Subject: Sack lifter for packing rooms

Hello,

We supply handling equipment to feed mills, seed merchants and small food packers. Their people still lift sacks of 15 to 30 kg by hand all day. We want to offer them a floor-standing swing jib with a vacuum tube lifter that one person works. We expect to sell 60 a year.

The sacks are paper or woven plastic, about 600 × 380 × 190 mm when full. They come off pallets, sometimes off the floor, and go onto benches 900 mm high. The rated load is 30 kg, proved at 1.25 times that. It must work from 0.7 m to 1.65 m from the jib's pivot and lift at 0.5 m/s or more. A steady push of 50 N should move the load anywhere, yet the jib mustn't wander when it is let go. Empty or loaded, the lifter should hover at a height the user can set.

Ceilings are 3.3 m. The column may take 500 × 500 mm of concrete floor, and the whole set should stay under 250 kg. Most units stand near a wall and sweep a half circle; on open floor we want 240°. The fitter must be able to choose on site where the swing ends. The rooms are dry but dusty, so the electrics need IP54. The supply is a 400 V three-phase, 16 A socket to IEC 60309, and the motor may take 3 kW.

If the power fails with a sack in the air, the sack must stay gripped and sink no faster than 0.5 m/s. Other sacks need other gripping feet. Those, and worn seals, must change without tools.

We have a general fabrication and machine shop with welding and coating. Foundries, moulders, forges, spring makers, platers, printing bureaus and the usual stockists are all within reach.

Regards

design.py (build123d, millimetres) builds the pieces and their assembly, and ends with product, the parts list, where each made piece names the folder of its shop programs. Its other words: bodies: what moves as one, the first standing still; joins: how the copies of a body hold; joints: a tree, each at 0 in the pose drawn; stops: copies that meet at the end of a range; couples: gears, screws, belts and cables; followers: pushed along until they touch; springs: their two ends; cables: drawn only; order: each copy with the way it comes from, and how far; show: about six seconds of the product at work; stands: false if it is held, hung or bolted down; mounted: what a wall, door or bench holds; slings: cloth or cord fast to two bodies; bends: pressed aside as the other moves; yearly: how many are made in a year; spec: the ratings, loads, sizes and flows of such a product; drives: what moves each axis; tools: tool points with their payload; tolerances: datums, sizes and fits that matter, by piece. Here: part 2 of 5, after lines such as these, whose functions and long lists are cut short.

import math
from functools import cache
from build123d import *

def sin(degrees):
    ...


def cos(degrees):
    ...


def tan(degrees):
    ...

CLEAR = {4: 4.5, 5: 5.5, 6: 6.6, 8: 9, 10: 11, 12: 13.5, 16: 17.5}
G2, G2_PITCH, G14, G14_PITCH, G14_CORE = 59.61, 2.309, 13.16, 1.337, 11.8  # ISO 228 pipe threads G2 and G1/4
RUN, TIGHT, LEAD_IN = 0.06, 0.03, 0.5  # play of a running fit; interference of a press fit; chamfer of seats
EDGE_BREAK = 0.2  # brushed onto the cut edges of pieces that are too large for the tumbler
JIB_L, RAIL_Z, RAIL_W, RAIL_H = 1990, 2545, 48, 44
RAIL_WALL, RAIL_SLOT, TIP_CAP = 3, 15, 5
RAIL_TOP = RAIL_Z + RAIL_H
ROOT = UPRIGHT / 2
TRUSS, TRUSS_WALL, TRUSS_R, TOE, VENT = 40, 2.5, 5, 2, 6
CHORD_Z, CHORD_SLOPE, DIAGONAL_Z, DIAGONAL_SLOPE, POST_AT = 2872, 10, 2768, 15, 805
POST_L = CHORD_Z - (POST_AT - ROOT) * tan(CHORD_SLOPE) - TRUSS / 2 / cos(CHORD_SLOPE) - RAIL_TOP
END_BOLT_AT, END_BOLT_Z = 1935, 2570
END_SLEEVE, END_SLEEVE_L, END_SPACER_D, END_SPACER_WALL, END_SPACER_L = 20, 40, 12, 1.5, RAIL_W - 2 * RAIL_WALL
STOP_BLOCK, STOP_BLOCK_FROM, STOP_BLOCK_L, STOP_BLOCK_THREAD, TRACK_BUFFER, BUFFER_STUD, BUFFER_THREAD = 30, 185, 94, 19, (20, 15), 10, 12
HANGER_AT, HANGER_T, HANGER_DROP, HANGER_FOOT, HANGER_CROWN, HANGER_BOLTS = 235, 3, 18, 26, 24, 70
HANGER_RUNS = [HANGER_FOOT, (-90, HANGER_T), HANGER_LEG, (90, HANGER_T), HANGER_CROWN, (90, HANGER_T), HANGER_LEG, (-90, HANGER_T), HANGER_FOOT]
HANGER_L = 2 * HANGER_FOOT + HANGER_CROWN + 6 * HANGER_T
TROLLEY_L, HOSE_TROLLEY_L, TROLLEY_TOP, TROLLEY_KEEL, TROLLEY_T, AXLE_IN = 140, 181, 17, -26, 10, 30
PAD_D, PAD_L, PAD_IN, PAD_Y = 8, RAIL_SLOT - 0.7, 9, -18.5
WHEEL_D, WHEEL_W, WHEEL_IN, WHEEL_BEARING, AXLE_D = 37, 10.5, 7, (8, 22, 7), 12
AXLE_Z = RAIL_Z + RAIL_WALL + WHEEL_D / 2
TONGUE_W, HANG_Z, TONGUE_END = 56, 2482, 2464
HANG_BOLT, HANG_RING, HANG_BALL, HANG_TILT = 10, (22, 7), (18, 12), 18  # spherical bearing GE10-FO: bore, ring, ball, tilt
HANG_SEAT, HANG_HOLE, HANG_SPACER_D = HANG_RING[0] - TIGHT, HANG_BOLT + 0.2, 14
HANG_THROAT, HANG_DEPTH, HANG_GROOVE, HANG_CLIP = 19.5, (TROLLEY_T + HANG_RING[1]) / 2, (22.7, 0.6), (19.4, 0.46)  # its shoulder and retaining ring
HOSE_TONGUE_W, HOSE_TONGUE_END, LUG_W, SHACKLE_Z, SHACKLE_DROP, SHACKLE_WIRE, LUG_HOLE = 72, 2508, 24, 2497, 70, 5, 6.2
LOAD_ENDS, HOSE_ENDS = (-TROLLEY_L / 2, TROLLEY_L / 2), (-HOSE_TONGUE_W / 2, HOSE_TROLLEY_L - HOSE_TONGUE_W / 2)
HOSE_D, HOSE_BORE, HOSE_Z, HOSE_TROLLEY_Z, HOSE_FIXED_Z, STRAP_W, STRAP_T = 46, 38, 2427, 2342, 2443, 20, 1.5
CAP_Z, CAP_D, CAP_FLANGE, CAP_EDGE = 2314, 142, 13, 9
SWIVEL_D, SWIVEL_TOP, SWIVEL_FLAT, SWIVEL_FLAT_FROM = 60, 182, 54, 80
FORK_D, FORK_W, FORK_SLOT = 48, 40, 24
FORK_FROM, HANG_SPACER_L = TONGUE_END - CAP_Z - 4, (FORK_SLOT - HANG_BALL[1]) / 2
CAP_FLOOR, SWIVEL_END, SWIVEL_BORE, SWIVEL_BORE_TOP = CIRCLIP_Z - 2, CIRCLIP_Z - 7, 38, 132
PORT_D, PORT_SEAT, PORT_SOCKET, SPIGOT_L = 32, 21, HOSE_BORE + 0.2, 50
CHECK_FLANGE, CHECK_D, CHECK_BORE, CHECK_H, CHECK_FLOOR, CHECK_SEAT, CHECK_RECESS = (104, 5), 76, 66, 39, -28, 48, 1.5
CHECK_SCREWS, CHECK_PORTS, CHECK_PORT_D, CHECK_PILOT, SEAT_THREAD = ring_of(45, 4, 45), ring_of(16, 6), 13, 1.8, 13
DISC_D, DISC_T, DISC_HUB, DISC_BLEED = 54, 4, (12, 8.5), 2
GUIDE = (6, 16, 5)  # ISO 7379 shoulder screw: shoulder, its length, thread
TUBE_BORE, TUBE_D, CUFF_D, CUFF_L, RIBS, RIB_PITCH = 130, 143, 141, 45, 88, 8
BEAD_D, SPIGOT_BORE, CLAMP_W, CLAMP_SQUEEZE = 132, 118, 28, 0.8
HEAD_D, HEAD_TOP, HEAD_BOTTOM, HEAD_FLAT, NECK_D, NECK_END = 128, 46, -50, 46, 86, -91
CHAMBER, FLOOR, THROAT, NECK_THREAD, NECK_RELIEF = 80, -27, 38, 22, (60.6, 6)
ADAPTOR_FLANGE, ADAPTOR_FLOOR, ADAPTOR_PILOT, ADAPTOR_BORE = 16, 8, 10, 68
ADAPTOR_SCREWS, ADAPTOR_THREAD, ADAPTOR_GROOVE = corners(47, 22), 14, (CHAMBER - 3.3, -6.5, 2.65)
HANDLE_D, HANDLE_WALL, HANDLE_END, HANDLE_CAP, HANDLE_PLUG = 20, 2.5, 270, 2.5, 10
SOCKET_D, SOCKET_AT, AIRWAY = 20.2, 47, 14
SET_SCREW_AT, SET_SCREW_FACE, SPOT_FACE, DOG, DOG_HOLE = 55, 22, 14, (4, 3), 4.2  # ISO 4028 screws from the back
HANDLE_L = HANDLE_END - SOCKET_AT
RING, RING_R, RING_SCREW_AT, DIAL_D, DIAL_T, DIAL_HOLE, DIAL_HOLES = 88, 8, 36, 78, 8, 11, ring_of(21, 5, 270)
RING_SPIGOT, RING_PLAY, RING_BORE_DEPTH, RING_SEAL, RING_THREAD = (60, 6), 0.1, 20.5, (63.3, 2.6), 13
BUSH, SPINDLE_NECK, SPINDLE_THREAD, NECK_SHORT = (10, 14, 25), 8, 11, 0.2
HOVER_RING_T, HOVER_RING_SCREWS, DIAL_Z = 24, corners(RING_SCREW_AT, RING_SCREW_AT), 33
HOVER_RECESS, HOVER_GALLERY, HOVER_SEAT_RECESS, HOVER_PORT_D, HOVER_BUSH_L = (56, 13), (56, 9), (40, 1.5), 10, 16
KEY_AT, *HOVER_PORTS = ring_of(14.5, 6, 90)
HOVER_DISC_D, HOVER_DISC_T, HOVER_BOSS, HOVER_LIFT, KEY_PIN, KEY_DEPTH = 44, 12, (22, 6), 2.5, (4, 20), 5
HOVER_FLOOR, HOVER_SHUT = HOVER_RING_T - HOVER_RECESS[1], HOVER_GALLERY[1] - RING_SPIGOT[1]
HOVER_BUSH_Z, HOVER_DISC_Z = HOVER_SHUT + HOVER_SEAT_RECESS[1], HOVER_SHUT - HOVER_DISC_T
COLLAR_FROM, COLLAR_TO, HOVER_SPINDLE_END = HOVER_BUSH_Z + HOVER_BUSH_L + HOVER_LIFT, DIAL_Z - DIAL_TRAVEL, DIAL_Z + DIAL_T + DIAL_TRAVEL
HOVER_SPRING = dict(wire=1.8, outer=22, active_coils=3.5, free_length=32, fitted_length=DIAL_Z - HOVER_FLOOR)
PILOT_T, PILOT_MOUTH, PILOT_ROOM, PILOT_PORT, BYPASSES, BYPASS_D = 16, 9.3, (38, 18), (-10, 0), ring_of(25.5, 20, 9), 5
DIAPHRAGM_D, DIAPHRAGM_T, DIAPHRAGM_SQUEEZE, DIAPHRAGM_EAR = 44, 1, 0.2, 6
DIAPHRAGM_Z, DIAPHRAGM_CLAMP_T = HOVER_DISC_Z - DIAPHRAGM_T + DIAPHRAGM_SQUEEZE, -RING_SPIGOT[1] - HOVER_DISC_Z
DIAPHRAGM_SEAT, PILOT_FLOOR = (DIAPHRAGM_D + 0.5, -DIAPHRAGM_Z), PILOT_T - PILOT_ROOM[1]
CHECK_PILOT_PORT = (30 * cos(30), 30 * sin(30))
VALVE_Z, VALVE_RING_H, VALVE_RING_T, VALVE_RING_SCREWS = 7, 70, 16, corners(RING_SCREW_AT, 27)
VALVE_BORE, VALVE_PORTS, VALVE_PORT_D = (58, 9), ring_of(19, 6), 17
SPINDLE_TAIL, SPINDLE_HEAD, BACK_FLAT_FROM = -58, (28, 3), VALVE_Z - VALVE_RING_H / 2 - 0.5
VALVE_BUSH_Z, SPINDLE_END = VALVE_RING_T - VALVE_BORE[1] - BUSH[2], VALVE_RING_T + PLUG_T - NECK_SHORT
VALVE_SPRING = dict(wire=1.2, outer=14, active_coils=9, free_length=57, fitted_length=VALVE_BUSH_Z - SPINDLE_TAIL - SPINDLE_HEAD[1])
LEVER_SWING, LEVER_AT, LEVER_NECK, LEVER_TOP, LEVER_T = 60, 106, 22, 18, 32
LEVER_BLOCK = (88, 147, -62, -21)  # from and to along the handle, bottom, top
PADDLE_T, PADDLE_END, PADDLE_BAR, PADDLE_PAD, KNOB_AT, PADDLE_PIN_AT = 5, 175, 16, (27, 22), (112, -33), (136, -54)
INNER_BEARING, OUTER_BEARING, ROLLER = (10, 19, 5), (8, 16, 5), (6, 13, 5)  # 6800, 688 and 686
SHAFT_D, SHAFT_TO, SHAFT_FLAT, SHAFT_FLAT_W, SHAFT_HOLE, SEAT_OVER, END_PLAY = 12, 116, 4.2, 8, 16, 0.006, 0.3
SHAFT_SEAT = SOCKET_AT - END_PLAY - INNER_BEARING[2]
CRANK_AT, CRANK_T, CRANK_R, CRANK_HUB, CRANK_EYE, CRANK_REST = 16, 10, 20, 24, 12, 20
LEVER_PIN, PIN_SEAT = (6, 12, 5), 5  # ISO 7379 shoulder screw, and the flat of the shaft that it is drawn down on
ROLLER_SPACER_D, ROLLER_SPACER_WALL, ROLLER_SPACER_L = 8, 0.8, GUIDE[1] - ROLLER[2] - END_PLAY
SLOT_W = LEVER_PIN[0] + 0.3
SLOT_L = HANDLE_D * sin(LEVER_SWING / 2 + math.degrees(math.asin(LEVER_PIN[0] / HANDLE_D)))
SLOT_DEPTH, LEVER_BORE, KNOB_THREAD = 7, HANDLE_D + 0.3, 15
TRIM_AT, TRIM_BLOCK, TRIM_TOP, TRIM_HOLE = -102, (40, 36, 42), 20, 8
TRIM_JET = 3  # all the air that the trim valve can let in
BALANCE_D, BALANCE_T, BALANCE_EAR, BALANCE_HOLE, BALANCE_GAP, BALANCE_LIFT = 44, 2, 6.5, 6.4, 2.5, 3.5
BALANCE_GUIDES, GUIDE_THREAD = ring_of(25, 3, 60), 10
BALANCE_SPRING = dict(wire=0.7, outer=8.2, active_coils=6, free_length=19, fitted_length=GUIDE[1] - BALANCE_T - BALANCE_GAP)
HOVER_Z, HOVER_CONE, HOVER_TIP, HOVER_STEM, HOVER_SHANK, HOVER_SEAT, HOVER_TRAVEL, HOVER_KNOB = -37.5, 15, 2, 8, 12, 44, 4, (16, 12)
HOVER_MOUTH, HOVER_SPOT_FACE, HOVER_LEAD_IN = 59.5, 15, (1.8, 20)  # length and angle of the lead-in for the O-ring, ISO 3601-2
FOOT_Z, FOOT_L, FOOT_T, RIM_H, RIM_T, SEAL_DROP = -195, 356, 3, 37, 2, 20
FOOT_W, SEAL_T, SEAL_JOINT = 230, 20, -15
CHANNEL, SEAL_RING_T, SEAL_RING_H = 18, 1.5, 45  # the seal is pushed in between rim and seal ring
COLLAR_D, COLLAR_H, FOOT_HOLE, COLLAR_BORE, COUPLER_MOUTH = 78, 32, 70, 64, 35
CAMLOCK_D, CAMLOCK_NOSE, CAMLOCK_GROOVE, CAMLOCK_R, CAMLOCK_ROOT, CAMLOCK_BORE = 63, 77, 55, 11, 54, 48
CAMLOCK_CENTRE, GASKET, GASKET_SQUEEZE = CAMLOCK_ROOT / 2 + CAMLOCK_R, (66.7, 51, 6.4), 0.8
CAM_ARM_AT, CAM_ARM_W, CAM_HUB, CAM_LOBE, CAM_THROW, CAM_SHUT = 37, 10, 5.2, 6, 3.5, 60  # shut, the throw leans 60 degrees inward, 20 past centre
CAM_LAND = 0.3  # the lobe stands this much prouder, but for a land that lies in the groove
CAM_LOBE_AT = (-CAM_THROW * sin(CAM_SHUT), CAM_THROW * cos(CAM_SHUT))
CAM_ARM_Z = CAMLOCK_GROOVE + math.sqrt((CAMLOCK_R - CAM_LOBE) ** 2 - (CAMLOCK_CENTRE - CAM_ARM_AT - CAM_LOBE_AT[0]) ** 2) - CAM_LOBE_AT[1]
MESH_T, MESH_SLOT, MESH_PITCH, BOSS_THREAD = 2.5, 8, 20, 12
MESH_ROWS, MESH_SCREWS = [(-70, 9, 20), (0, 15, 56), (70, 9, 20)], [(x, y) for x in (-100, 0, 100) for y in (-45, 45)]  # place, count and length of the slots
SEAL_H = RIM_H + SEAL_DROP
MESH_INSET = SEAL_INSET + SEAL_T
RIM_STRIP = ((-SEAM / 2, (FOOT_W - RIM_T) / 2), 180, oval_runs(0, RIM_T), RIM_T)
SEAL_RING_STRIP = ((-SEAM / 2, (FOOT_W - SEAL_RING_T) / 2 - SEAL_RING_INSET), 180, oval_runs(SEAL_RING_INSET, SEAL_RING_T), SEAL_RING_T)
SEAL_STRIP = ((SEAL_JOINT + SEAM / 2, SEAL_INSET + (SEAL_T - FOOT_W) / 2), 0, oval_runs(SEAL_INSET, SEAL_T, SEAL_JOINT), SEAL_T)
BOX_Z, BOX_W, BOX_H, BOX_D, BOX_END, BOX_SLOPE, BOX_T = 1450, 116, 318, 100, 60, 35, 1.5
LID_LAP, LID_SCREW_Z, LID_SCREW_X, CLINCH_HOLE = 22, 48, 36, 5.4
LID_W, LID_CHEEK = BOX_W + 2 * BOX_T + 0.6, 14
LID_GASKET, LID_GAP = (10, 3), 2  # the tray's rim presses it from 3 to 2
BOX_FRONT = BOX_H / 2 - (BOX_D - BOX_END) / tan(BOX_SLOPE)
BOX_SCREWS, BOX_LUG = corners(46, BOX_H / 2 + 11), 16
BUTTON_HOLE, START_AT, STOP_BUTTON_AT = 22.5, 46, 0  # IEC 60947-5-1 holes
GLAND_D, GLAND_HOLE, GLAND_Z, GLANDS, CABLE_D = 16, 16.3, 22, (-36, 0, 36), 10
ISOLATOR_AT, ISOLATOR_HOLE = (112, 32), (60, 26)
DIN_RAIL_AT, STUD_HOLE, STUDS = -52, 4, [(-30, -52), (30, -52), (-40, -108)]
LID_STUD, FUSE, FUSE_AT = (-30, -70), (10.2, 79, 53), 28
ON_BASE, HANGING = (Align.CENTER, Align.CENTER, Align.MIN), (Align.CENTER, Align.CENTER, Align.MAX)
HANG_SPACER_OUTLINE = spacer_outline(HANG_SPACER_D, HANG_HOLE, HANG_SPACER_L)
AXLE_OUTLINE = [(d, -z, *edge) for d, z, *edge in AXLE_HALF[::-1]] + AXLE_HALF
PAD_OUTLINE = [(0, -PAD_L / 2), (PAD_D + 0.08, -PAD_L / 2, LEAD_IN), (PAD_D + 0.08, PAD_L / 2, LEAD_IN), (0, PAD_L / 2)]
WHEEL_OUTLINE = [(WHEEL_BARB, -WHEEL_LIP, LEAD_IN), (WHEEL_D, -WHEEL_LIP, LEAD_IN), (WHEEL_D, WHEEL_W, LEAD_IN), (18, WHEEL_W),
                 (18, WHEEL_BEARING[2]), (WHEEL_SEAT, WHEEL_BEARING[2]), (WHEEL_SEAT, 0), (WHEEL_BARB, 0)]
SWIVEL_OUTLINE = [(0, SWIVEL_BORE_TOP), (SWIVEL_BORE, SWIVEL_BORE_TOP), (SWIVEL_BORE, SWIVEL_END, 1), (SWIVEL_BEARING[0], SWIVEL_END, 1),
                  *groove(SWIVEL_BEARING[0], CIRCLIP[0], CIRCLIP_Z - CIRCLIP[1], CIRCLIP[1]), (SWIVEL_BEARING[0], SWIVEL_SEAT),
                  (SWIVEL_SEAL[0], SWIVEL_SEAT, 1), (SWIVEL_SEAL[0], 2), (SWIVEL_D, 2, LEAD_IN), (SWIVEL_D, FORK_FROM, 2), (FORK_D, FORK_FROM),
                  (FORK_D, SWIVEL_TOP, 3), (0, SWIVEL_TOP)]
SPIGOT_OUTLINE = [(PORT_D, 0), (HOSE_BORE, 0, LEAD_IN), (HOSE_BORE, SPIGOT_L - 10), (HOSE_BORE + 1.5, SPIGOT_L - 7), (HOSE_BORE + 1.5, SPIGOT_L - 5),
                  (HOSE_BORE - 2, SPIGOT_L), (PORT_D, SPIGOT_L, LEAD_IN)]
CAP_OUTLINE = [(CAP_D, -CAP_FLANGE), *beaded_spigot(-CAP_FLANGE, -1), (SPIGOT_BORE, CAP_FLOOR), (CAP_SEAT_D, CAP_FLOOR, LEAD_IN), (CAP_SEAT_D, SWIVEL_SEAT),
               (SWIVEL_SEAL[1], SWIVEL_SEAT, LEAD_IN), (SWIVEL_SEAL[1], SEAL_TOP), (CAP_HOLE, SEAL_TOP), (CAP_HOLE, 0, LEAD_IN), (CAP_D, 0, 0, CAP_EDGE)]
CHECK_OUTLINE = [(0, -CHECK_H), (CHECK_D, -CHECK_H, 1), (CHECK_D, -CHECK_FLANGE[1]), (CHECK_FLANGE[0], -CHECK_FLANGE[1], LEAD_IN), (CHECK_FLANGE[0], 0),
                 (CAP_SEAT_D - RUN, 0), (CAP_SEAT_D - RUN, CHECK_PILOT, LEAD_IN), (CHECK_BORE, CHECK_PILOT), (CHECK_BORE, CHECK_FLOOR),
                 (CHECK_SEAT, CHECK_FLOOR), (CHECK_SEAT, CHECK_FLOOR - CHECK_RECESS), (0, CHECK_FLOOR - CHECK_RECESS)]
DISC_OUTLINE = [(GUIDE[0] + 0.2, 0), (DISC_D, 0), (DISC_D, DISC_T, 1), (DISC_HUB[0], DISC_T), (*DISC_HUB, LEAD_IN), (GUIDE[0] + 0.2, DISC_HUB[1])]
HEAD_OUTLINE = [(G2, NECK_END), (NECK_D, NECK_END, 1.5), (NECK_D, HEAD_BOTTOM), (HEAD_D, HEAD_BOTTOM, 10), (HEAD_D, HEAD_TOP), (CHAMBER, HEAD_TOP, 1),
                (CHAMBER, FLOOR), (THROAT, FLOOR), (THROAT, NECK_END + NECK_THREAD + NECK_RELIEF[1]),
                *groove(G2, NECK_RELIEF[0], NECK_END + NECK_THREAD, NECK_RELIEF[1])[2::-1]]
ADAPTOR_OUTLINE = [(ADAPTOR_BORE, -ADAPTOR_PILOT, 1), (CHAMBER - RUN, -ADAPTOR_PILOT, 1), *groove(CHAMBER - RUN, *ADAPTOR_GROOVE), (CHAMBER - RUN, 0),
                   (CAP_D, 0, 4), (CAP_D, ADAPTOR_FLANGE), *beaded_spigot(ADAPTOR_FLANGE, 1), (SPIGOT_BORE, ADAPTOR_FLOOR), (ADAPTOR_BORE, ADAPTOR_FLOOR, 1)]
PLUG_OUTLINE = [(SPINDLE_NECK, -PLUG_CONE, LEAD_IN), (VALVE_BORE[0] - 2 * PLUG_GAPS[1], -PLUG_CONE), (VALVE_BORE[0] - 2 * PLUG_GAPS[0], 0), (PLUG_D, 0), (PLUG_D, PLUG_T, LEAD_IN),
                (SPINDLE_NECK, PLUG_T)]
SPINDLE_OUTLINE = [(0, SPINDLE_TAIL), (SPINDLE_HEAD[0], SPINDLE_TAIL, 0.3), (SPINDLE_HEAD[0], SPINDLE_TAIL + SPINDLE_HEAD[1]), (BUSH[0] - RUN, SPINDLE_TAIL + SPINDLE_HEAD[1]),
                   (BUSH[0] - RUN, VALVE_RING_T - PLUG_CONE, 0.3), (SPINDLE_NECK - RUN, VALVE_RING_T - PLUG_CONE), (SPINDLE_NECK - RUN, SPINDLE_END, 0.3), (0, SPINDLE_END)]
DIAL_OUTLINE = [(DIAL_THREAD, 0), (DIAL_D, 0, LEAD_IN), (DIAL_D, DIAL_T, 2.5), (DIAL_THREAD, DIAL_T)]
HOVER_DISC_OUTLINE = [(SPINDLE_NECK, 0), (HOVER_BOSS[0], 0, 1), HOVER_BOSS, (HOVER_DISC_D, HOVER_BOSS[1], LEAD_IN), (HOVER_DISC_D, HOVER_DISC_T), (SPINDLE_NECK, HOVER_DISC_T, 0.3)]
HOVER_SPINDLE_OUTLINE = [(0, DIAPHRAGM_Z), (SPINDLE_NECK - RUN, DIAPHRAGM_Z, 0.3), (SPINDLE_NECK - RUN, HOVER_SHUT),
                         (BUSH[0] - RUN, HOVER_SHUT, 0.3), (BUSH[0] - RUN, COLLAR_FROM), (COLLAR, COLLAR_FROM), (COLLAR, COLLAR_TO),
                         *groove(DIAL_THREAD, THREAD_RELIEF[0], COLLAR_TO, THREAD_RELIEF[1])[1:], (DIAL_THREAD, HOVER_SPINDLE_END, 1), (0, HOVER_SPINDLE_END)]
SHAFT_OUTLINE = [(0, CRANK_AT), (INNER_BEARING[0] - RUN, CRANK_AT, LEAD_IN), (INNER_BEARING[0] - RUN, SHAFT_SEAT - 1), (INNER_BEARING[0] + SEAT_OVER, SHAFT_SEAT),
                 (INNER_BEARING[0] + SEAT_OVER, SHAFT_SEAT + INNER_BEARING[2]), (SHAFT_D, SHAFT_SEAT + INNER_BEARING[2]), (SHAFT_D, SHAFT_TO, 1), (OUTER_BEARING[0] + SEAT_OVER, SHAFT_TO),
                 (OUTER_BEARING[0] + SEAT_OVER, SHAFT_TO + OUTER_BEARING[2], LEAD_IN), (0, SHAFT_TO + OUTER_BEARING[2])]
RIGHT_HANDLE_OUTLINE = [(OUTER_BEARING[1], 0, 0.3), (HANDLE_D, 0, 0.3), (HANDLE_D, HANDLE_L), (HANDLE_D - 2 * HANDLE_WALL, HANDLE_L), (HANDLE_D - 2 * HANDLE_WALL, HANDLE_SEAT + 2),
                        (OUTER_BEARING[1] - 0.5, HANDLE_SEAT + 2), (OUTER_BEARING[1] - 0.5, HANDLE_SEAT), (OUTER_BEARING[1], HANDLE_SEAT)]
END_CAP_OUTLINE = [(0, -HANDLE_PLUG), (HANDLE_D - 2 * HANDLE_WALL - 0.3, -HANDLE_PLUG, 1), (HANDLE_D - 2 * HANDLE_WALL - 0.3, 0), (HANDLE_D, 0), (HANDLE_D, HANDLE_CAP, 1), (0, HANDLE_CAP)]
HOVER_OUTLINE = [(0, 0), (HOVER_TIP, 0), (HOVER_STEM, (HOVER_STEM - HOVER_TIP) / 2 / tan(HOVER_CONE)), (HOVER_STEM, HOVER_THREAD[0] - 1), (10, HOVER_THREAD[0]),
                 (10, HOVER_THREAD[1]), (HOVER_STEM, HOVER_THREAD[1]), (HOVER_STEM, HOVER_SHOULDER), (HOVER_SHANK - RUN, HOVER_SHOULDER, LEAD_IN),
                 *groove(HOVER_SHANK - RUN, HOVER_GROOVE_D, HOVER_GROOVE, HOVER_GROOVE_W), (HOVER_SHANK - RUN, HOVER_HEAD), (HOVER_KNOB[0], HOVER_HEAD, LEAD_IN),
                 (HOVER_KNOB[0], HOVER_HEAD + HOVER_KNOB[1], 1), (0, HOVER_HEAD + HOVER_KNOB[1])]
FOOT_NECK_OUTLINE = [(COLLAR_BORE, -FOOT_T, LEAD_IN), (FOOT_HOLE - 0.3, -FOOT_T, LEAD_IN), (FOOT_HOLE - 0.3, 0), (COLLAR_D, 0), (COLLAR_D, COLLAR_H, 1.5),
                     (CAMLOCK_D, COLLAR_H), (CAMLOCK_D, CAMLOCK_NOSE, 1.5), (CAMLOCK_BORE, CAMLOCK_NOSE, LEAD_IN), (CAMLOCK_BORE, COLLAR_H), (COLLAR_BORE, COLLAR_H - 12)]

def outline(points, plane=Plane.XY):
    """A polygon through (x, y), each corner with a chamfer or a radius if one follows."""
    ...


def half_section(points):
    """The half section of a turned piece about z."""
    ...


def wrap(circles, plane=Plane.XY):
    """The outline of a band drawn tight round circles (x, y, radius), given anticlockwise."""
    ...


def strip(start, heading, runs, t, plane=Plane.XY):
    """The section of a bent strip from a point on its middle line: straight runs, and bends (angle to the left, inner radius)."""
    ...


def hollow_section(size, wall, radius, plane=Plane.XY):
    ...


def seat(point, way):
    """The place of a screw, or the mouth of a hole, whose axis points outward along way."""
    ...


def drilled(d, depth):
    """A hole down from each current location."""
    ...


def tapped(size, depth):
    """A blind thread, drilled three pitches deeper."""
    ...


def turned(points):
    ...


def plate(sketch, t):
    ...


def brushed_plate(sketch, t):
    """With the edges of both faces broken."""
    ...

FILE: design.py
def scarf(height, slope):
    """Heel and toe of the long cut by which a sloping tube lands on the rail."""
    return [((height - RAIL_TOP + y * cos(slope)) / sin(slope), y) for y in (-TRUSS / 2, TRUSS / 2 - TOE)]


def sloping_tube(height, slope):
    """Along x from its mitre on the upright; y is its upper side."""
    heel, toe = scarf(height, slope)
    with BuildPart() as tube:
        extrude(hollow_section(TRUSS, TRUSS_WALL, TRUSS_R, Plane.YZ.offset(-TRUSS)), TRUSS + toe[0])
        split(bisect_by=Plane((0, 0, 0), z_dir=(cos(slope), sin(slope), 0)))
        split(bisect_by=Plane((*heel, 0), z_dir=(-sin(slope), cos(slope), 0)))
    return tube.part


@cache
def make_top_chord():
    return sloping_tube(CHORD_Z, CHORD_SLOPE)


@cache
def make_diagonal():
    return sloping_tube(DIAGONAL_Z, DIAGONAL_SLOPE)


POST_VENT = (POST_L / 4, -TRUSS / 2, 0)


@cache
def make_post():
    with BuildPart() as post:
        extrude(hollow_section(TRUSS, TRUSS_WALL, TRUSS_R, Plane.YZ), POST_L + TRUSS)
        split(bisect_by=Plane((POST_L, 0, 0), z_dir=(-cos(CHORD_SLOPE), -sin(CHORD_SLOPE), 0)))
        with Locations(seat(POST_VENT, (0, -1, 0))):
            drilled(VENT, TRUSS_WALL)
    return post.part


def track_section(inset, plane):
    half, low, high = RAIL_W / 2 - inset, inset, RAIL_H - inset
    return outline([(-half, low, 0, 7 - inset), (half, low, 0, 7 - inset), (half, high, 0, 5 - inset), (-half, high, 0, 5 - inset)], plane)


@cache
def make_rail():
    """Rolled enclosed track, bought cut to length; x runs from the pivot."""
    with BuildPart() as rail:
        extrude(track_section(0, Plane.YZ.offset(ROOT)), JIB_L - TIP_CAP - ROOT)
        extrude(track_section(RAIL_WALL, Plane.YZ), JIB_L, mode=Mode.SUBTRACT)
        Box(2 * JIB_L, RAIL_SLOT, 4 * RAIL_WALL, mode=Mode.SUBTRACT)
        with Locations(seat((END_BOLT_AT, RAIL_W / 2, END_BOLT_Z - RAIL_Z), (0, 1, 0))):
            drilled(8.5, RAIL_W)
    return rail.part


@cache
def make_tip_cap():
    with BuildPart() as cap:
        extrude(track_section(0, Plane.YZ), TIP_CAP)
        extrude(track_section(RAIL_WALL - 0.04, Plane.YZ), -14)
        with Locations((-7, 0, RAIL_H / 2)):
            Box(14, RAIL_W - 12, RAIL_H - 14, mode=Mode.SUBTRACT)
    return cap.part


@cache
def make_end_spacer():
    """Keeps the end bolt from drawing the track shut."""
    return make_tube(END_SPACER_D, END_SPACER_D - 2 * END_SPACER_WALL, END_SPACER_L)


STOP_BLOCK_TAPS = [(HANGER_AT - STOP_BLOCK_FROM + x, 0, -STOP_BLOCK / 2) for x in (-HANGER_BOLTS / 2, HANGER_BOLTS / 2)]


@cache
def make_stop_block():
    """Lies in the track, and is clamped to its lips by the bolts of the strap hanger."""
    with BuildPart() as block:
        Box(STOP_BLOCK_L, STOP_BLOCK, STOP_BLOCK, align=(Align.MIN, Align.CENTER, Align.CENTER))
        with Locations(*[seat(at, (0, 0, -1)) for at in STOP_BLOCK_TAPS]):
            tapped(8, STOP_BLOCK_THREAD)
    return block.part


@cache
def make_strap_hanger():
    with BuildPart() as hanger:
        extrude(strip((-HANGER_L / 2, -HANGER_T / 2), 0, HANGER_RUNS, HANGER_T, Plane.XZ), STOP_BLOCK / 2, both=True)
        with Locations((-HANGER_BOLTS / 2, 0), (HANGER_BOLTS / 2, 0)):
            drilled(CLEAR[8], HANGER_T)
    return hanger.part


# Trolleys; a plate's origin lies over its load, level with its axles
def axles(ends):
    return [(ends[0] + AXLE_IN, 0), (ends[1] - AXLE_IN, 0)]


def pads(ends):
    return [(ends[0] + PAD_IN, PAD_Y), (ends[1] - PAD_IN, PAD_Y)]


def trolley_side(tongue, end):
    """Up one side of the tongue, and along the keel to an end of the plate."""
    keel = [(tongue[-1][0], TROLLEY_KEEL, 0, 3), (end, TROLLEY_KEEL, 0, 4)] if end > tongue[-1][0] else []
    return [*tongue, *keel, (end, TROLLEY_TOP, 0, 4)]


def trolley_outline(tongue, ends):
    return outline(trolley_side(tongue, ends[1]) + [(-x, *rest) for x, *rest in trolley_side(tongue, -ends[0])[::-1]])


def load_plate_sketch():
    return trolley_outline([(TONGUE_W / 2 - 6, TONGUE_END - AXLE_Z, 0, 14), (TONGUE_W / 2, SHACKLE_Z - AXLE_Z, 0, 20)], LOAD_ENDS)


def hose_plate_sketch():
    step = HOSE_TONGUE_END - AXLE_Z
    return trolley_outline([(LUG_W / 2, SHACKLE_Z - 9 - AXLE_Z, 0, 2), (LUG_W / 2, step, 0, 2), (HOSE_TONGUE_W / 2, step, 0, 4)], HOSE_ENDS)


def trolley_plate(sketch, ends):
    with BuildPart() as piece:
        extrude(sketch, TROLLEY_T, dir=(0, 0, 1))
        with Locations(*[(x, y, TROLLEY_T) for x, y in axles(ends)]):
            drilled(AXLE_D, TROLLEY_T)
        with Locations(*[(x, y, TROLLEY_T) for x, y in pads(ends)]):
            drilled(PAD_D, TROLLEY_T)
    return piece.part


HANG_MOUTH, LUG_MOUTH = (0, HANG_Z - AXLE_Z, TROLLEY_T), (LUG_W / 2, SHACKLE_Z - AXLE_Z, TROLLEY_T / 2)
BUFFER_MOUTHS = [((x, 0, TROLLEY_T / 2), (math.copysign(1, x), 0, 0)) for x in HOSE_ENDS]


@cache
def make_load_trolley_plate():
    with BuildPart() as piece:
        add(trolley_plate(load_plate_sketch(), LOAD_ENDS))
        with Locations(HANG_MOUTH):
            drilled(HANG_THROAT, TROLLEY_T)
            drilled(HANG_SEAT, HANG_DEPTH)
            with Locations((0, 0, HANG_RING[1] - HANG_DEPTH + HANG_GROOVE[1])):
                drilled(*HANG_GROOVE)
    return piece.part


@cache
def make_hose_trolley_plate():
    with BuildPart() as piece:
        add(trolley_plate(hose_plate_sketch(), HOSE_ENDS))
        with Locations(seat(LUG_MOUTH, (1, 0, 0))):
            drilled(LUG_HOLE, LUG_W)
        with Locations(*[seat(*mouth) for mouth in BUFFER_MOUTHS]):
            tapped(6, BUFFER_THREAD)
    return piece.part


@cache
def make_axle():
    return turned(AXLE_OUTLINE)


@cache
def make_guide_pad():
    """Slides in the slot of the track, and keeps the plate off its lips."""
    return turned(PAD_OUTLINE)


@cache
def make_wheel():
    """Its bearing snaps in behind a barb."""
    return turned(WHEEL_OUTLINE)


@cache
def make_shackle():
    """Hangs from its bolt, which lies along x."""
    leg = (LUG_W + SHACKLE_WIRE) / 2
    with BuildPart() as shackle:
        with BuildLine(Plane.XZ) as bow:
            FilletPolyline((-leg, -5), (-leg, -SHACKLE_DROP), (leg, -SHACKLE_DROP), (leg, -5), radius=4.5)
        with BuildSketch(Plane((-leg, 0, -5))):
            Circle(SHACKLE_WIRE / 2 - 0.05)
        sweep(path=bow.line)
        with Locations(seat((-leg, 0, 0), (1, 0, 0)), seat((leg, 0, 0), (1, 0, 0))):
            Cylinder(7, SHACKLE_WIRE)
            Hole(3.2, SHACKLE_WIRE)
    return shackle.part


def hose_strap(bar, rise, tail):
    """A loop round the hose, which lies along x, and over a bar (width, thickness) that high above it; the buckle and the free end are on +y."""
    top = [(y, rise, bar[1] / 2) for y in sorted({(bar[0] - bar[1]) / 2, (bar[1] - bar[0]) / 2}, reverse=True)]
    circles, out = [(0, 0, HOSE_D / 2 + 1), *top], HOSE_D / 2 + 1 + STRAP_T
    with BuildPart() as strap:
        extrude(wrap([(x, y, r + STRAP_T) for x, y, r in circles], Plane.YZ), STRAP_W / 2, both=True)
        with Locations((0, out + 2, 14)):
            Box(STRAP_W + 6, 9, 30)
        extrude(wrap(circles, Plane.YZ), STRAP_W, both=True, mode=Mode.SUBTRACT)
        with BuildSketch(Plane.XZ.offset(-out - 3)):
            Polygon((-STRAP_W / 2, 10), (STRAP_W / 2, 10), (tail[0] + STRAP_W / 2, -tail[1]), (tail[0] - STRAP_W / 2, -tail[1]), align=None)
        extrude(amount=STRAP_T, dir=(0, 1, 0))
    return strap.part


@cache
def make_trolley_strap():
    return hose_strap((SHACKLE_WIRE, SHACKLE_WIRE), SHACKLE_Z - SHACKLE_DROP - HOSE_TROLLEY_Z, (36, 150))


@cache
def make_root_strap():
    return hose_strap((STOP_BLOCK + HANGER_T, HANGER_T), RAIL_Z - HANGER_DROP - HANGER_T / 2 - HOSE_FIXED_Z, (34, 198))


# Swivel
def hanger_sphere(play, width):
    """The ball of the spherical bearing, cut to a width."""
    with BuildPart() as sphere:
        Sphere(HANG_BALL[0] / 2 + play)
        Box(HANG_RING[0], HANG_RING[0], width, mode=Mode.INTERSECT)
    return sphere.part


@cache
def make_hanger_ring():
    with BuildPart() as ring:
        Cylinder(HANG_RING[0] / 2, HANG_RING[1])
        add(hanger_sphere(0.03, HANG_BALL[1]), mode=Mode.SUBTRACT)
    return ring.part


@cache
def make_hanger_ball():
    """Lets the lifter lean with a side pull, so that it doesn't pry the trolley in the track."""
    with BuildPart() as inner:
        add(hanger_sphere(0, HANG_BALL[1]))
        Hole(HANG_BOLT / 2, HANG_BALL[1])
    return inner.part


@cache
def make_hanger_spacer():
    return turned(HANG_SPACER_OUTLINE)


@cache
def make_swivel_body():
    """Forked on top for the trolley; the hose leaves along -x."""
    with BuildPart() as body:
        revolve(half_section(SWIVEL_OUTLINE), Axis.Z)
        for width, z in ((SWIVEL_FLAT, SWIVEL_FLAT_FROM), (FORK_W, FORK_FROM)):
            with Locations((0, (width + SWIVEL_D) / 2, z), (0, -(width + SWIVEL_D) / 2, z)):
                Box(SWIVEL_D, SWIVEL_D, SWIVEL_TOP, align=ON_BASE, mode=Mode.SUBTRACT)
        with Locations((0, 0, FORK_FROM)):
            Box(SWIVEL_D, FORK_SLOT, SWIVEL_TOP, align=ON_BASE, mode=Mode.SUBTRACT)
        with Locations(seat((0, FORK_W / 2, HANG_Z - CAP_Z), (0, 1, 0))):
            drilled(HANG_HOLE, FORK_W)
        with Locations(seat((-SWIVEL_D / 2, 0, HOSE_Z - CAP_Z), (-1, 0, 0))):
            drilled(PORT_SOCKET, SWIVEL_D / 2 - PORT_SEAT)
            drilled(PORT_D, SWIVEL_D / 2)
    return body.part


@cache
def make_hose_spigot():
    return turned(SPIGOT_OUTLINE)


@cache
def make_tube_cap():
    with BuildPart() as cap:
        revolve(half_section(CAP_OUTLINE), Axis.Z)
        with Locations(*[seat((x, y, CAP_FLOOR), (0, 0, -1)) for x, y in CHECK_SCREWS]):
            tapped(5, SEAT_THREAD)
    return cap.part


@cache
def make_non_return_seat():
    """Also keeps the swivel bearing in the cap; the pilot port lies outside the disc, on the side of the hose."""
    with BuildPart() as cup:
        revolve(half_section(CHECK_OUTLINE), Axis.Z)
        with Locations(*CHECK_SCREWS):
            drilled(CLEAR[5], CHECK_FLANGE[1])
        with Locations(*CHECK_PORTS):
            drilled(CHECK_PORT_D, CHECK_H)
        with Locations(CHECK_PILOT_PORT):
            drilled(5, CHECK_H)
        drilled(GUIDE[2], CHECK_H)
    return cup.part


DISC_BLEED_AT = CHECK_PORTS[0]


@cache
def make_non_return_disc():
    """Falls shut when the blower stops, as the hover valve does, so that the load stays gripped while it sinks on this bleed and the trim jet."""
    with BuildPart() as disc:
        revolve(half_section(DISC_OUTLINE), Axis.Z)
        with Locations((*DISC_BLEED_AT, DISC_T)):
            drilled(DISC_BLEED, DISC_T)
    return disc.part


# Lift tube
@cache
def make_lift_tube():
    crest, root = TUBE_D, TUBE_D - 8  # the wire helix is drawn as rings
    skin = [(crest if k % 2 else root, k * RIB_PITCH / 2) for k in range(2 * RIBS + 1)]
    return turned(skin + [(d - (root - TUBE_BORE), z) for d, z in skin[::-1]])


@cache
def make_cuff():
    """Stretched over its spigot."""
    return make_tube(CUFF_D, TUBE_BORE - 0.1, CUFF_L)


@cache
def make_tube_clamp():
    """A band with two trunnions on -y, and a bolt along x."""
    out = CUFF_D / 2 + 8
    with BuildPart() as clamp:
        Cylinder(CUFF_D / 2 + 1.2, CLAMP_W)
        with Locations((-17, 2 - out), (17, 2 - out)):
            Cylinder(8.5, CLAMP_W)
        with Locations(seat((-34, -out, 0), (1, 0, 0))):
            Cylinder(4, 84, align=ON_BASE)
            with BuildSketch(Plane((-34, -out, 0), z_dir=(1, 0, 0))):
                RegularPolygon(7.5, 6)
        extrude(amount=9)
        Cylinder(CUFF_D / 2 - CLAMP_SQUEEZE, CLAMP_W, mode=Mode.SUBTRACT)
    return clamp.part


# Valve head
VALVE_MOUTHS = [((0, -HEAD_FLAT, 0), (0, -1, 0)), ((0, HEAD_FLAT, VALVE_Z), (0, 1, 0))]
RING_TAPS = [[(x, mouth[1], mouth[2] + z) for x, z in screws] for (mouth, _), screws in zip(VALVE_MOUTHS, (HOVER_RING_SCREWS, VALVE_RING_SCREWS))]


@cache
def make_head_body():
    with BuildPart() as body:
        revolve(half_section(HEAD_OUTLINE), Axis.Z)
        split(bisect_by=Plane((0, -HEAD_FLAT, 0), z_dir=(0, 1, 0)))
        with Locations((0, HEAD_FLAT, BACK_FLAT_FROM)):
            Box(HEAD_D, HEAD_D, HEAD_D, align=(Align.CENTER, Align.MIN, Align.MIN), mode=Mode.SUBTRACT)
        for (mouth, outward), taps in zip(VALVE_MOUTHS, RING_TAPS):
            with Locations(seat(mouth, outward)):
                drilled(RING_SPIGOT[0], RING_BORE_DEPTH)
                drilled(*RING_SEAL)
            with Locations(*[seat(at, outward) for at in taps]):
                tapped(6, RING_THREAD)
        for side, inner in ((1, SHAFT_HOLE), (-1, AIRWAY)):
            with Locations(seat((side * HEAD_D / 2, 0, 0), (side, 0, 0))):
                drilled(SOCKET_D, HEAD_D / 2 - SOCKET_AT)
                drilled(inner, HEAD_D / 4)
            with Locations(seat((side * SET_SCREW_AT, HEAD_D / 2, 0), (0, 1, 0))):
                drilled(SPOT_FACE, HEAD_D / 2 - SET_SCREW_FACE)
                drilled(6, HEAD_D / 2)
        with Locations(seat((SOCKET_AT, 0, 0), (1, 0, 0))):
            drilled(INNER_BEARING[1], SOCKET_AT - SHAFT_SEAT)
        with Locations(*[(x, y, HEAD_TOP) for x, y in ADAPTOR_SCREWS]):
            tapped(5, ADAPTOR_THREAD)
        with Locations(*[(x, y, FLOOR) for x, y in BALANCE_GUIDES]):
            tapped(GUIDE[2], GUIDE_THREAD)
        with Locations(seat((0, HEAD_D / 2, HOVER_Z), (0, 1, 0))):
            drilled(HOVER_SHANK, HEAD_D / 2 - HOVER_SEAT)
            drilled(10, HEAD_D / 2)
            drilled(HOVER_SPOT_FACE, HEAD_D / 2 - HOVER_MOUTH)
        with Locations(seat((0, HOVER_MOUTH, HOVER_Z), (0, 1, 0))):
            length, angle = HOVER_LEAD_IN
            Cone(HOVER_SHANK / 2, HOVER_SHANK / 2 + length * tan(angle), length, align=HANGING, mode=Mode.SUBTRACT)
    return body.part


@cache
def make_tube_adaptor():
    with BuildPart() as adaptor:
        revolve(half_section(ADAPTOR_OUTLINE), Axis.Z)
        with Locations(*[(x, y, ADAPTOR_FLOOR) for x, y in ADAPTOR_SCREWS]):
            drilled(CLEAR[5], ADAPTOR_FLOOR)
    return adaptor.part


def flange_body(height, t, screws):
    """The flange of an air inlet, on z = 0, with its spigot."""
    with BuildPart() as flange:
        with BuildSketch():
            RectangleRounded(RING, height, RING_R)
        extrude(amount=t)
        Cylinder((RING_SPIGOT[0] - RING_PLAY) / 2, RING_SPIGOT[1], align=HANGING)
        chamfer(flange.faces().sort_by(Axis.Z)[0].edges(), LEAD_IN)
        with Locations(*[(x, y, t) for x, y in screws]):
            drilled(CLEAR[6], t)
    return flange.part

def ring_body(height, t, recess, ports, port_d, screws):
    """A flange with air ports and the hole for a bush."""
    with BuildPart() as ring:
        add(flange_body(height, t, screws))
        with Locations((0, 0, t)):
            drilled(*recess)
            drilled(BUSH[1] - TIGHT, t + RING_SPIGOT[1])
            with Locations(*ports):
                drilled(port_d, t + RING_SPIGOT[1])
    return ring.part


VALVE_RING = (VALVE_RING_H, VALVE_RING_T, VALVE_BORE, VALVE_PORTS, VALVE_PORT_D, VALVE_RING_SCREWS)
HOVER_RING = (RING, HOVER_RING_T, HOVER_RECESS, HOVER_PORTS, HOVER_PORT_D, HOVER_RING_SCREWS)
KEY_HOLE = KEY_PIN[0] + 0.5


@cache
def make_valve_ring():
    return ring_body(*VALVE_RING)


@cache
def make_valve_plug():
    """Shuts on the ring's face at z = 0; its cone dips into the ring's bore."""
    return turned(PLUG_OUTLINE)


@cache
def make_valve_spindle():
    with BuildPart() as spindle:
        revolve(half_section(SPINDLE_OUTLINE), Axis.Z)
        with Locations((0, 0, SPINDLE_END)):
            tapped(5, SPINDLE_THREAD)
    return spindle.part


@cache
def make_hover_ring():
    """The hover disc shuts on the floor of the gallery in its back; the rim of its spigot presses the diaphragm's clamp."""
    with BuildPart() as ring:
        add(ring_body(*HOVER_RING))
        with Locations((0, 0, HOVER_SHUT)):
            drilled(*HOVER_GALLERY)
        with Locations((0, 0, HOVER_BUSH_Z)):
            drilled(*HOVER_SEAT_RECESS)
        with Locations((*KEY_AT, HOVER_FLOOR)):
            drilled(KEY_PIN[0] - TIGHT, HOVER_FLOOR - HOVER_BUSH_Z)
    return ring.part


@cache
def make_pilot_body():
    """The hover air passes into the head by the ring of holes round the diaphragm's room."""
    with BuildPart() as body:
        add(flange_body(RING, PILOT_T, HOVER_RING_SCREWS))
        with Locations((0, 0, PILOT_T)):
            drilled(*RING_SEAL)
            drilled(RING_SPIGOT[0], PILOT_MOUTH)
            drilled(*DIAPHRAGM_SEAT)
            drilled(*PILOT_ROOM)
            with Locations(*BYPASSES):
                drilled(BYPASS_D, PILOT_T + RING_SPIGOT[1])
            with Locations(PILOT_PORT):
                drilled(5, PILOT_T + RING_SPIGOT[1])
    return body.part


@cache
def make_diaphragm():
    """It takes 720 of the 1260 mm2 on which the vacuum opens the hover disc."""
    return make_tube(DIAPHRAGM_D, SPINDLE_NECK, DIAPHRAGM_T)


def diaphragm_clamp_sketch():
    reach = RING_SPIGOT[0] - 0.6
    with BuildSketch() as sketch:
        Circle(DIAPHRAGM_D / 2 + 0.5)
        Rectangle(reach, DIAPHRAGM_EAR)
        Rectangle(DIAPHRAGM_EAR, reach)
        Circle(PILOT_ROOM[0] / 2, mode=Mode.SUBTRACT)
    return sketch.sketch


@cache
def make_diaphragm_clamp():
    return plate(diaphragm_clamp_sketch(), DIAPHRAGM_CLAMP_T)


@cache
def make_hover_disc():
    """The key pin keeps it and its spindle from turning with the dial."""
    with BuildPart() as disc:
        revolve(half_section(HOVER_DISC_OUTLINE), Axis.Z)
        with Locations((*KEY_AT, HOVER_DISC_T)):
            drilled(KEY_HOLE, KEY_DEPTH)
    return disc.part


@cache
def make_hover_spindle():
    """Its collar ends both the disc's lift and the dial's way in."""
    with BuildPart() as spindle:
        revolve(half_section(HOVER_SPINDLE_OUTLINE), Axis.Z)
        with Locations((0, 0, HOVER_SPINDLE_END), seat((0, 0, DIAPHRAGM_Z), (0, 0, -1))):
            tapped(5, SPINDLE_THREAD)
    return spindle.part


@cache
def make_hover_dial():
    """The nut on the hover spindle: screwed in, it loads the spring and the sack hovers higher. The air enters by its holes."""
    with BuildPart() as dial:
        revolve(half_section(DIAL_OUTLINE), Axis.Z)
        with Locations(*[(x, y, DIAL_T) for x, y in DIAL_HOLES]):
            drilled(DIAL_HOLE, DIAL_T)
    return dial.part


def coil(spring):
    return make_tube(spring["outer"], spring["outer"] - 2 * spring["wire"], spring["fitted_length"])


@cache
def make_valve_spring():
    return coil(VALVE_SPRING)


@cache
def make_balance_spring():
    return coil(BALANCE_SPRING)


@cache
def make_hover_spring():
    return coil(HOVER_SPRING)


def crank_sketch():
    return wrap([(0, 0, CRANK_HUB / 2), (CRANK_R, 0, CRANK_EYE / 2)], Plane.XY.rotated((0, 0, 90)))


@cache
def make_crank():
    """Thrown toward +y, with its set screw on +x."""
    with BuildPart() as crank:
        extrude(crank_sketch(), CRANK_T, dir=(0, 0, 1))
        with Locations((0, 0, CRANK_T)):
            drilled(INNER_BEARING[0], CRANK_T)
        with Locations((0, CRANK_R, CRANK_T)):
            drilled(GUIDE[2], CRANK_T)
        with Locations(seat((CRANK_HUB / 2, 0, CRANK_T / 2), (1, 0, 0))):
            drilled(5, CRANK_HUB / 2)
    return crank.part


@cache
def make_roller_spacer():
    return make_tube(ROLLER_SPACER_D, ROLLER_SPACER_D - 2 * ROLLER_SPACER_WALL, ROLLER_SPACER_L)


SHAFT_PIN_TURN, CRANK_MIDDLE = CRANK_REST - 90, CRANK_AT + CRANK_T / 2


@cache
def make_control_shaft():
    """Its flat for the crank looks along +x; a second flat seats the lever's pin, which is screwed in."""
    with BuildPart() as shaft:
        revolve(half_section(SHAFT_OUTLINE), Axis.Z)
        with Locations((SHAFT_FLAT + SHAFT_D / 2, 0, CRANK_MIDDLE)):
            Box(SHAFT_D, SHAFT_D, SHAFT_FLAT_W, mode=Mode.SUBTRACT)
        with Locations(Rot(0, 0, SHAFT_PIN_TURN) * Pos(PIN_SEAT, 0, LEVER_AT) * Rot(0, 90, 0)):
            Box(SHAFT_FLAT_W, SHAFT_D, SHAFT_D, align=ON_BASE, mode=Mode.SUBTRACT)
            drilled(LEVER_PIN[2], SHAFT_D)
    return shaft.part


def dog_hole(angle):
    """Mouth and outward way of the hole in a handle that takes the point of its screw."""
    return (HANDLE_D / 2 * cos(angle), HANDLE_D / 2 * sin(angle), SET_SCREW_AT - SOCKET_AT), (cos(angle), sin(angle), 0)


LEFT_DOG, RIGHT_DOG = dog_hole(90), dog_hole(LEVER_SWING / 2)


@cache
def make_left_handle():
    """Along z from the floor of its socket; it leads the trim air to the head."""
    with BuildPart() as handle:
        add(make_tube(HANDLE_D, HANDLE_D - 2 * HANDLE_WALL, HANDLE_L))
        with Locations(seat((HANDLE_D / 2, 0, -TRIM_AT - SOCKET_AT), (1, 0, 0))):
            drilled(TRIM_JET, HANDLE_D / 2)
        with Locations(seat(*LEFT_DOG)):
            drilled(DOG_HOLE, HANDLE_D / 2)
    return handle.part


@cache
def make_right_handle():
    """Along z from the floor of its socket; it is reamed for the shaft's outer bearing, and the ends of the slot stop the lever."""
    with BuildPart() as handle:
        revolve(half_section(RIGHT_HANDLE_OUTLINE), Axis.Z)
        with BuildSketch(Plane((HANDLE_D / 2, 0, LEVER_AT - SOCKET_AT), x_dir=(0, 1, 0), z_dir=(1, 0, 0))):
            SlotOverall(SLOT_L, SLOT_W)
        extrude(amount=-SLOT_DEPTH, mode=Mode.SUBTRACT)
        with Locations(seat(*RIGHT_DOG)):
            drilled(DOG_HOLE, HANDLE_D / 2)
    return handle.part


@cache
def make_handle_cap():
    return turned(END_CAP_OUTLINE)


def lever_sketch():
    x0, x1, low, high = LEVER_BLOCK
    left, right = LEVER_AT - LEVER_NECK / 2, LEVER_AT + LEVER_NECK / 2
    return outline([(x0, low, 0, 3), (x1, low, 0, 3), (x1, high, 0, 3), (right, high, 0, 5.5), (right, LEVER_TOP, 0, 2), (left, LEVER_TOP, 0, 2),
                    (left, high + 2, 0, 5.5), (x0, high - 3, 0, 3)])


@cache
def make_lever():
    """Swings on the right handle, which lies along x; z looks to the front."""
    with BuildPart() as lever:
        extrude(lever_sketch(), LEVER_T / 2, both=True)
        with Locations(seat((LEVER_AT, 0, 0), (1, 0, 0))):
            Hole(LEVER_BORE / 2, LEVER_NECK)
        with Locations(seat((LEVER_AT, 0, -LEVER_T / 2), (0, 0, -1))):
            drilled(LEVER_PIN[0] - TIGHT, LEVER_T / 2)
        with Locations((*KNOB_AT, LEVER_T / 2)):
            tapped(6, KNOB_THREAD)
        with Locations((*PADDLE_PIN_AT, LEVER_T / 2)):
            drilled(KEY_PIN[0] - TIGHT, LEVER_T)
    return lever.part


def paddle_sketch():
    (x, y), low, pad = KNOB_AT, LEVER_BLOCK[2], PADDLE_END - PADDLE_PAD[0]
    with BuildSketch() as sketch:
        add(outline([(x, low, 0, 4), (PADDLE_END, low, 0, 7), (PADDLE_END, low + PADDLE_PAD[1], 0, 8), (pad + 4, low + PADDLE_PAD[1], 0, 4),
                     (pad - 2, low + PADDLE_BAR, 0, 4), (x + 10, low + PADDLE_BAR, 0, 3), (x + 10, y + 10, 0, 9), (x - 10, y + 10, 0, 9),
                     (x - 10, y - 8, 0, 6), (x, y - 14, 0, 3)]))
        with Locations(KNOB_AT):
            Circle(CLEAR[6] / 2, mode=Mode.SUBTRACT)
        with Locations(PADDLE_PIN_AT):
            Circle(KEY_HOLE / 2, mode=Mode.SUBTRACT)
    return sketch.sketch


@cache
def make_paddle():
    return plate(paddle_sketch(), PADDLE_T)


@cache
def make_trim_block():
    """Sits on the left handle, which lies along x."""
    with BuildPart() as block:
        with BuildSketch(Plane.XY.offset(TRIM_TOP)):
            RectangleRounded(*TRIM_BLOCK[:2], 4)
        extrude(amount=-TRIM_BLOCK[2])
        with Locations(seat((0, 0, 0), (1, 0, 0))):
            Hole(SOCKET_D / 2, TRIM_BLOCK[0])
        with Locations((0, 0, TRIM_TOP)):
            drilled(G14, TRIM_TOP)
        drilled(6, TRIM_BLOCK[2] - TRIM_TOP)
    return block.part


def balancing_plate_sketch():
    with BuildSketch() as sketch:
        Circle(BALANCE_D / 2)
        for x, y in BALANCE_GUIDES:
            SlotCenterPoint((x / 2, y / 2), (x, y), 2 * BALANCE_EAR)
        with Locations(*BALANCE_GUIDES):
            Circle(BALANCE_HOLE / 2, mode=Mode.SUBTRACT)
        Circle(CLEAR[5] / 2, mode=Mode.SUBTRACT)
    return sketch.sketch


@cache
def make_balancing_plate():
    """Throttles the open foot, so that the tube keeps enough vacuum to carry the empty head."""
    return plate(balancing_plate_sketch(), BALANCE_T)


@cache
def make_hover_screw():
    """Its cone holds the balancing plate up to 3.5 off its seat; the empty head hovers at about 2.5."""
    return turned(HOVER_OUTLINE)


# Foot
@cache
def make_foot_neck():
    with BuildPart() as neck:
        revolve(half_section(FOOT_NECK_OUTLINE), Axis.Z)
        with Locations((0, 0, CAMLOCK_GROOVE)):
            Torus(CAMLOCK_CENTRE, CAMLOCK_R, mode=Mode.SUBTRACT)
    return neck.part


def foot_top_sketch():
    with BuildSketch() as sketch:
        SlotOverall(FOOT_L, FOOT_W)
        Circle(FOOT_HOLE / 2, mode=Mode.SUBTRACT)
    return sketch.sketch


@cache
def make_foot_top():
    return brushed_plate(foot_top_sketch(), FOOT_T)


@cache
def make_foot_rim():
    """Rolled from strip, with its seam at the back."""
    return brushed_plate(strip(*RIM_STRIP), RIM_H)


@cache
def make_seal_ring():
    """Backs the seal against the vacuum, and carries the edge of the mesh."""
    return brushed_plate(strip(*SEAL_RING_STRIP), SEAL_RING_H)


@cache
def make_foot_seal():
    """A strip of closed-cell sponge, butted at the front; it pulls out of its channel to be changed."""
    return plate(strip(*SEAL_STRIP), SEAL_H)


@cache
def make_mesh_boss():
    with BuildPart() as boss:
        Cylinder(6, SEAL_RING_H, align=ON_BASE)
        with Locations(seat((0, 0, 0), (0, 0, -1))):
            tapped(5, BOSS_THREAD)
    return boss.part


def sack_mesh_sketch():
    with BuildSketch() as sketch:
        SlotOverall(FOOT_L - 2 * MESH_INSET, FOOT_W - 2 * MESH_INSET)
        for y, count, length in MESH_ROWS:
            with Locations((0, y)), GridLocations(MESH_PITCH, 0, count, 1):
                SlotOverall(length, MESH_SLOT, rotation=90, mode=Mode.SUBTRACT)
        with Locations(*MESH_SCREWS):
            Circle(CLEAR[5] / 2, mode=Mode.SUBTRACT)
    return sketch.sketch


@cache
def make_sack_mesh():
    """Bears the sack, which the full vacuum draws against it with 2 kN, once the seal has given 9.5; the rim stays 10 clear of it."""
    return brushed_plate(sack_mesh_sketch(), MESH_T)


@cache
def make_coupler():
    """Type B, with its G2 thread above z = 0."""
    gasket, mouth, cam = (FOOT_Z - NECK_END + z for z in (CAMLOCK_NOSE - GASKET_SQUEEZE, COUPLER_MOUTH, CAM_ARM_Z))
    with BuildPart() as coupler:
        revolve(half_section([(CAMLOCK_BORE, 20), (G2, 20, 1.5), (G2, 0), (74, 0, 1), (74, gasket + 13), (COLLAR_D, gasket + 11), (COLLAR_D, mouth + 14), (COLLAR_D + 3, mouth + 13),
                              (COLLAR_D + 3, mouth, 2), (CAMLOCK_D + 0.4, mouth, 1), (CAMLOCK_D + 0.4, gasket), (67, gasket), (67, gasket + GASKET[2]),
                              (CAMLOCK_BORE, gasket + GASKET[2])]), Axis.Z)
        with BuildSketch(Plane.XZ), Locations((COLLAR_D / 2, cam), (-COLLAR_D / 2, cam)):
            RectangleRounded(14, 24, 6)
        extrude(amount=CAM_ARM_W + 2, both=True)
        with Locations((0, 0, cam)):
            Box(3 * CAM_ARM_AT, CAM_ARM_W + 0.4, 26, mode=Mode.SUBTRACT)
        with Locations(seat((CAM_ARM_AT, 0, cam), (0, 1, 0)), seat((-CAM_ARM_AT, 0, cam), (0, 1, 0))):
            Hole(3, CAM_ARM_AT)
    return coupler.part


@cache
def make_cam_arm():
    """About its pin, which lies along y. Shut, its land bears on the upper flank of the neck's groove and its heel on the coupler; passing centre lifts the neck only 0.5 more."""
    heel = COLLAR_D / 2 - CAM_ARM_AT
    with BuildPart() as arm:
        with BuildSketch(Plane.XZ):
            with Locations(CAM_LOBE_AT):
                Circle(CAM_LOBE + CAM_LAND)
            with Locations((CAMLOCK_CENTRE - CAM_ARM_AT, CAMLOCK_GROOVE - CAM_ARM_Z)):
                Circle(CAMLOCK_R, mode=Mode.INTERSECT)
            Circle(CAM_HUB)
            add(outline([(heel, -4.5), (19, 5, 0, 15), (26, 37, 0, 60), (26, 75, 0, 2), (20, 75, 0, 2), (20, 38, 0, 60), (14, 18, 0, 8), (heel, 18, 0, 1), (heel, 8), (-2, 5)]))
            Circle(3.05, mode=Mode.SUBTRACT)
        extrude(amount=CAM_ARM_W / 2, both=True)
    return arm.part


@cache
def make_sack():
    """25 kg of granules in a woven sack, hanging from z = 0."""
    rows = [(0, 352, 228), (22, 424, 272), (50, 496, 318), (84, 562, 360), (126, 592, 378), (162, 540, 344), (180, 456, 290), (189, 360, 230)]
    with BuildPart() as sack:
        for drop, length, width in rows:
            with BuildSketch(Plane.XY.offset(-drop)):
                RectangleRounded(length, width, 0.45 * width)
        loft()
    return sack.part


# Starter
LID_TURN = 90 - BOX_SLOPE
LID_LEG = LID_LAP - BOX_T * tan(LID_TURN / 2)
LID_SLOPE = (BOX_D - BOX_END) / sin(BOX_SLOPE) - BOX_T * (tan(LID_TURN / 2) + tan(BOX_SLOPE / 2))
LID_RUNS = [LID_LEG, (-LID_TURN, BOX_T), LID_SLOPE, (-BOX_SLOPE, BOX_T), 2 * (BOX_FRONT - BOX_T * tan(BOX_SLOPE / 2)), (-BOX_SLOPE, BOX_T),
            LID_SLOPE, (-LID_TURN, BOX_T), LID_LEG]
TRAY_BACK = BOX_W / 2 - 2 * BOX_T


def arch(drop, radius=2):
    """The line that far under the lid, as (along, height) from the upper end to the lower."""
    right = [(BOX_H / 2, BOX_END - drop / cos(BOX_SLOPE)), (BOX_FRONT - drop * tan(BOX_SLOPE / 2), BOX_D - drop, 0, radius)]
    return right + [(-y, *rest) for y, *rest in right[::-1]]


def under_lid(depth):
    """A band along the inside of the lid, which follows its bends."""
    return [(y, z, 0, BOX_T) for y, z, *_ in arch(0)] + arch(depth)[::-1]


TRAY_SIDE = [(BOX_H / 2, 2 * BOX_T), *arch(LID_GAP), (-BOX_H / 2, 2 * BOX_T)]


def tray_back_sketch():
    with BuildSketch() as sketch:
        Rectangle(2 * TRAY_BACK, BOX_H)
        for x, y in BOX_SCREWS[:2]:
            SlotCenterPoint((x, 0), (x, y), BOX_LUG)
        with Locations(*BOX_SCREWS):
            Circle(CLEAR[6] / 2, mode=Mode.SUBTRACT)
        with Locations(*STUDS):
            Circle(STUD_HOLE / 2, mode=Mode.SUBTRACT)
    return sketch.sketch


@cache
def make_starter_tray():
    """A channel with four lugs outside the box; its two ends are welded in all round."""
    with BuildPart() as tray:
        extrude(strip((-TRAY_BACK, BOX_T / 2), 180, [(-90, BOX_T)], BOX_T, Plane.XZ), BOX_H / 2, both=True)
        extrude(outline(TRAY_SIDE, Plane.YZ.offset(-BOX_W / 2)), BOX_T, dir=(1, 0, 0))
        mirror(about=Plane.YZ)
        extrude(tray_back_sketch(), BOX_T, dir=(0, 0, 1))
        sides = [edge for edge in tray.edges() if abs(edge.center().X) > BOX_W / 2 - BOX_T / 4 and edge.center().Z > 4 * BOX_T]
        lugs = [edge for edge in tray.edges().filter_by(Plane.XY) if abs(edge.center().Y) > BOX_H / 2 + BOX_T]
        chamfer(sides + lugs, EDGE_BREAK)
        with Locations((BOX_W / 2, *ISOLATOR_AT)):
            Box(4 * BOX_T, *ISOLATOR_HOLE, mode=Mode.SUBTRACT)
    return tray.part


def starter_end(glands):
    """y runs out from the column."""
    half, top = BOX_W / 2 - BOX_T, arch(LID_GAP)[0][1]
    with BuildPart() as end:
        extrude(outline([(-half, BOX_T, 0, BOX_T), (half, BOX_T, 0, BOX_T), (half, top), (-half, top)]), BOX_T, dir=(0, 0, 1))
        with Locations((-LID_SCREW_X, LID_SCREW_Z, BOX_T), (LID_SCREW_X, LID_SCREW_Z, BOX_T)):
            drilled(CLINCH_HOLE, BOX_T)
        with Locations(*[(x, GLAND_Z, BOX_T) for x in glands]):
            drilled(GLAND_HOLE, BOX_T)
    return end.part


@cache
def make_starter_top():
    return starter_end([0])


@cache
def make_starter_bottom():
    return starter_end(GLANDS)


@cache
def make_starter_lid():
    with BuildPart() as lid:
        extrude(strip((-(BOX_H + BOX_T) / 2, BOX_END - LID_LAP), 90, LID_RUNS, BOX_T, Plane.YZ), LID_W / 2, both=True)
        chamfer((lid.faces().filter_by(Axis.X) + lid.faces().group_by(Axis.Z)[0]).edges(), EDGE_BREAK)
        with Locations((0, START_AT, BOX_D), (0, STOP_BUTTON_AT, BOX_D)):
            Hole(BUTTON_HOLE / 2, 2 * BOX_T)
        with Locations((*LID_STUD, BOX_D)):
            Hole(STUD_HOLE / 2, 2 * BOX_T)
        with Locations(seat((-LID_SCREW_X, 0, LID_SCREW_Z), (0, 1, 0)), seat((LID_SCREW_X, 0, LID_SCREW_Z), (0, 1, 0))):
            Hole(CLEAR[5] / 2, BOX_H)
    return lid.part


def lid_cheek_sketch():
    return outline(under_lid(LID_CHEEK))


@cache
def make_lid_cheek():
    """Welded under an edge of the lid, it laps the tray's side and keeps the lid flat on its gasket."""
    return brushed_plate(lid_cheek_sketch(), BOX_T)


@cache
def make_lid_gasket():
    width, t = LID_GASKET
    with BuildPart() as gasket:
        extrude(outline(under_lid(t), Plane.YZ), LID_W / 2 - BOX_T, both=True)
        Box(LID_W - 2 * (BOX_T + width), BOX_H - 2 * width, BOX_D + t, align=ON_BASE, mode=Mode.SUBTRACT)
    return gasket.part
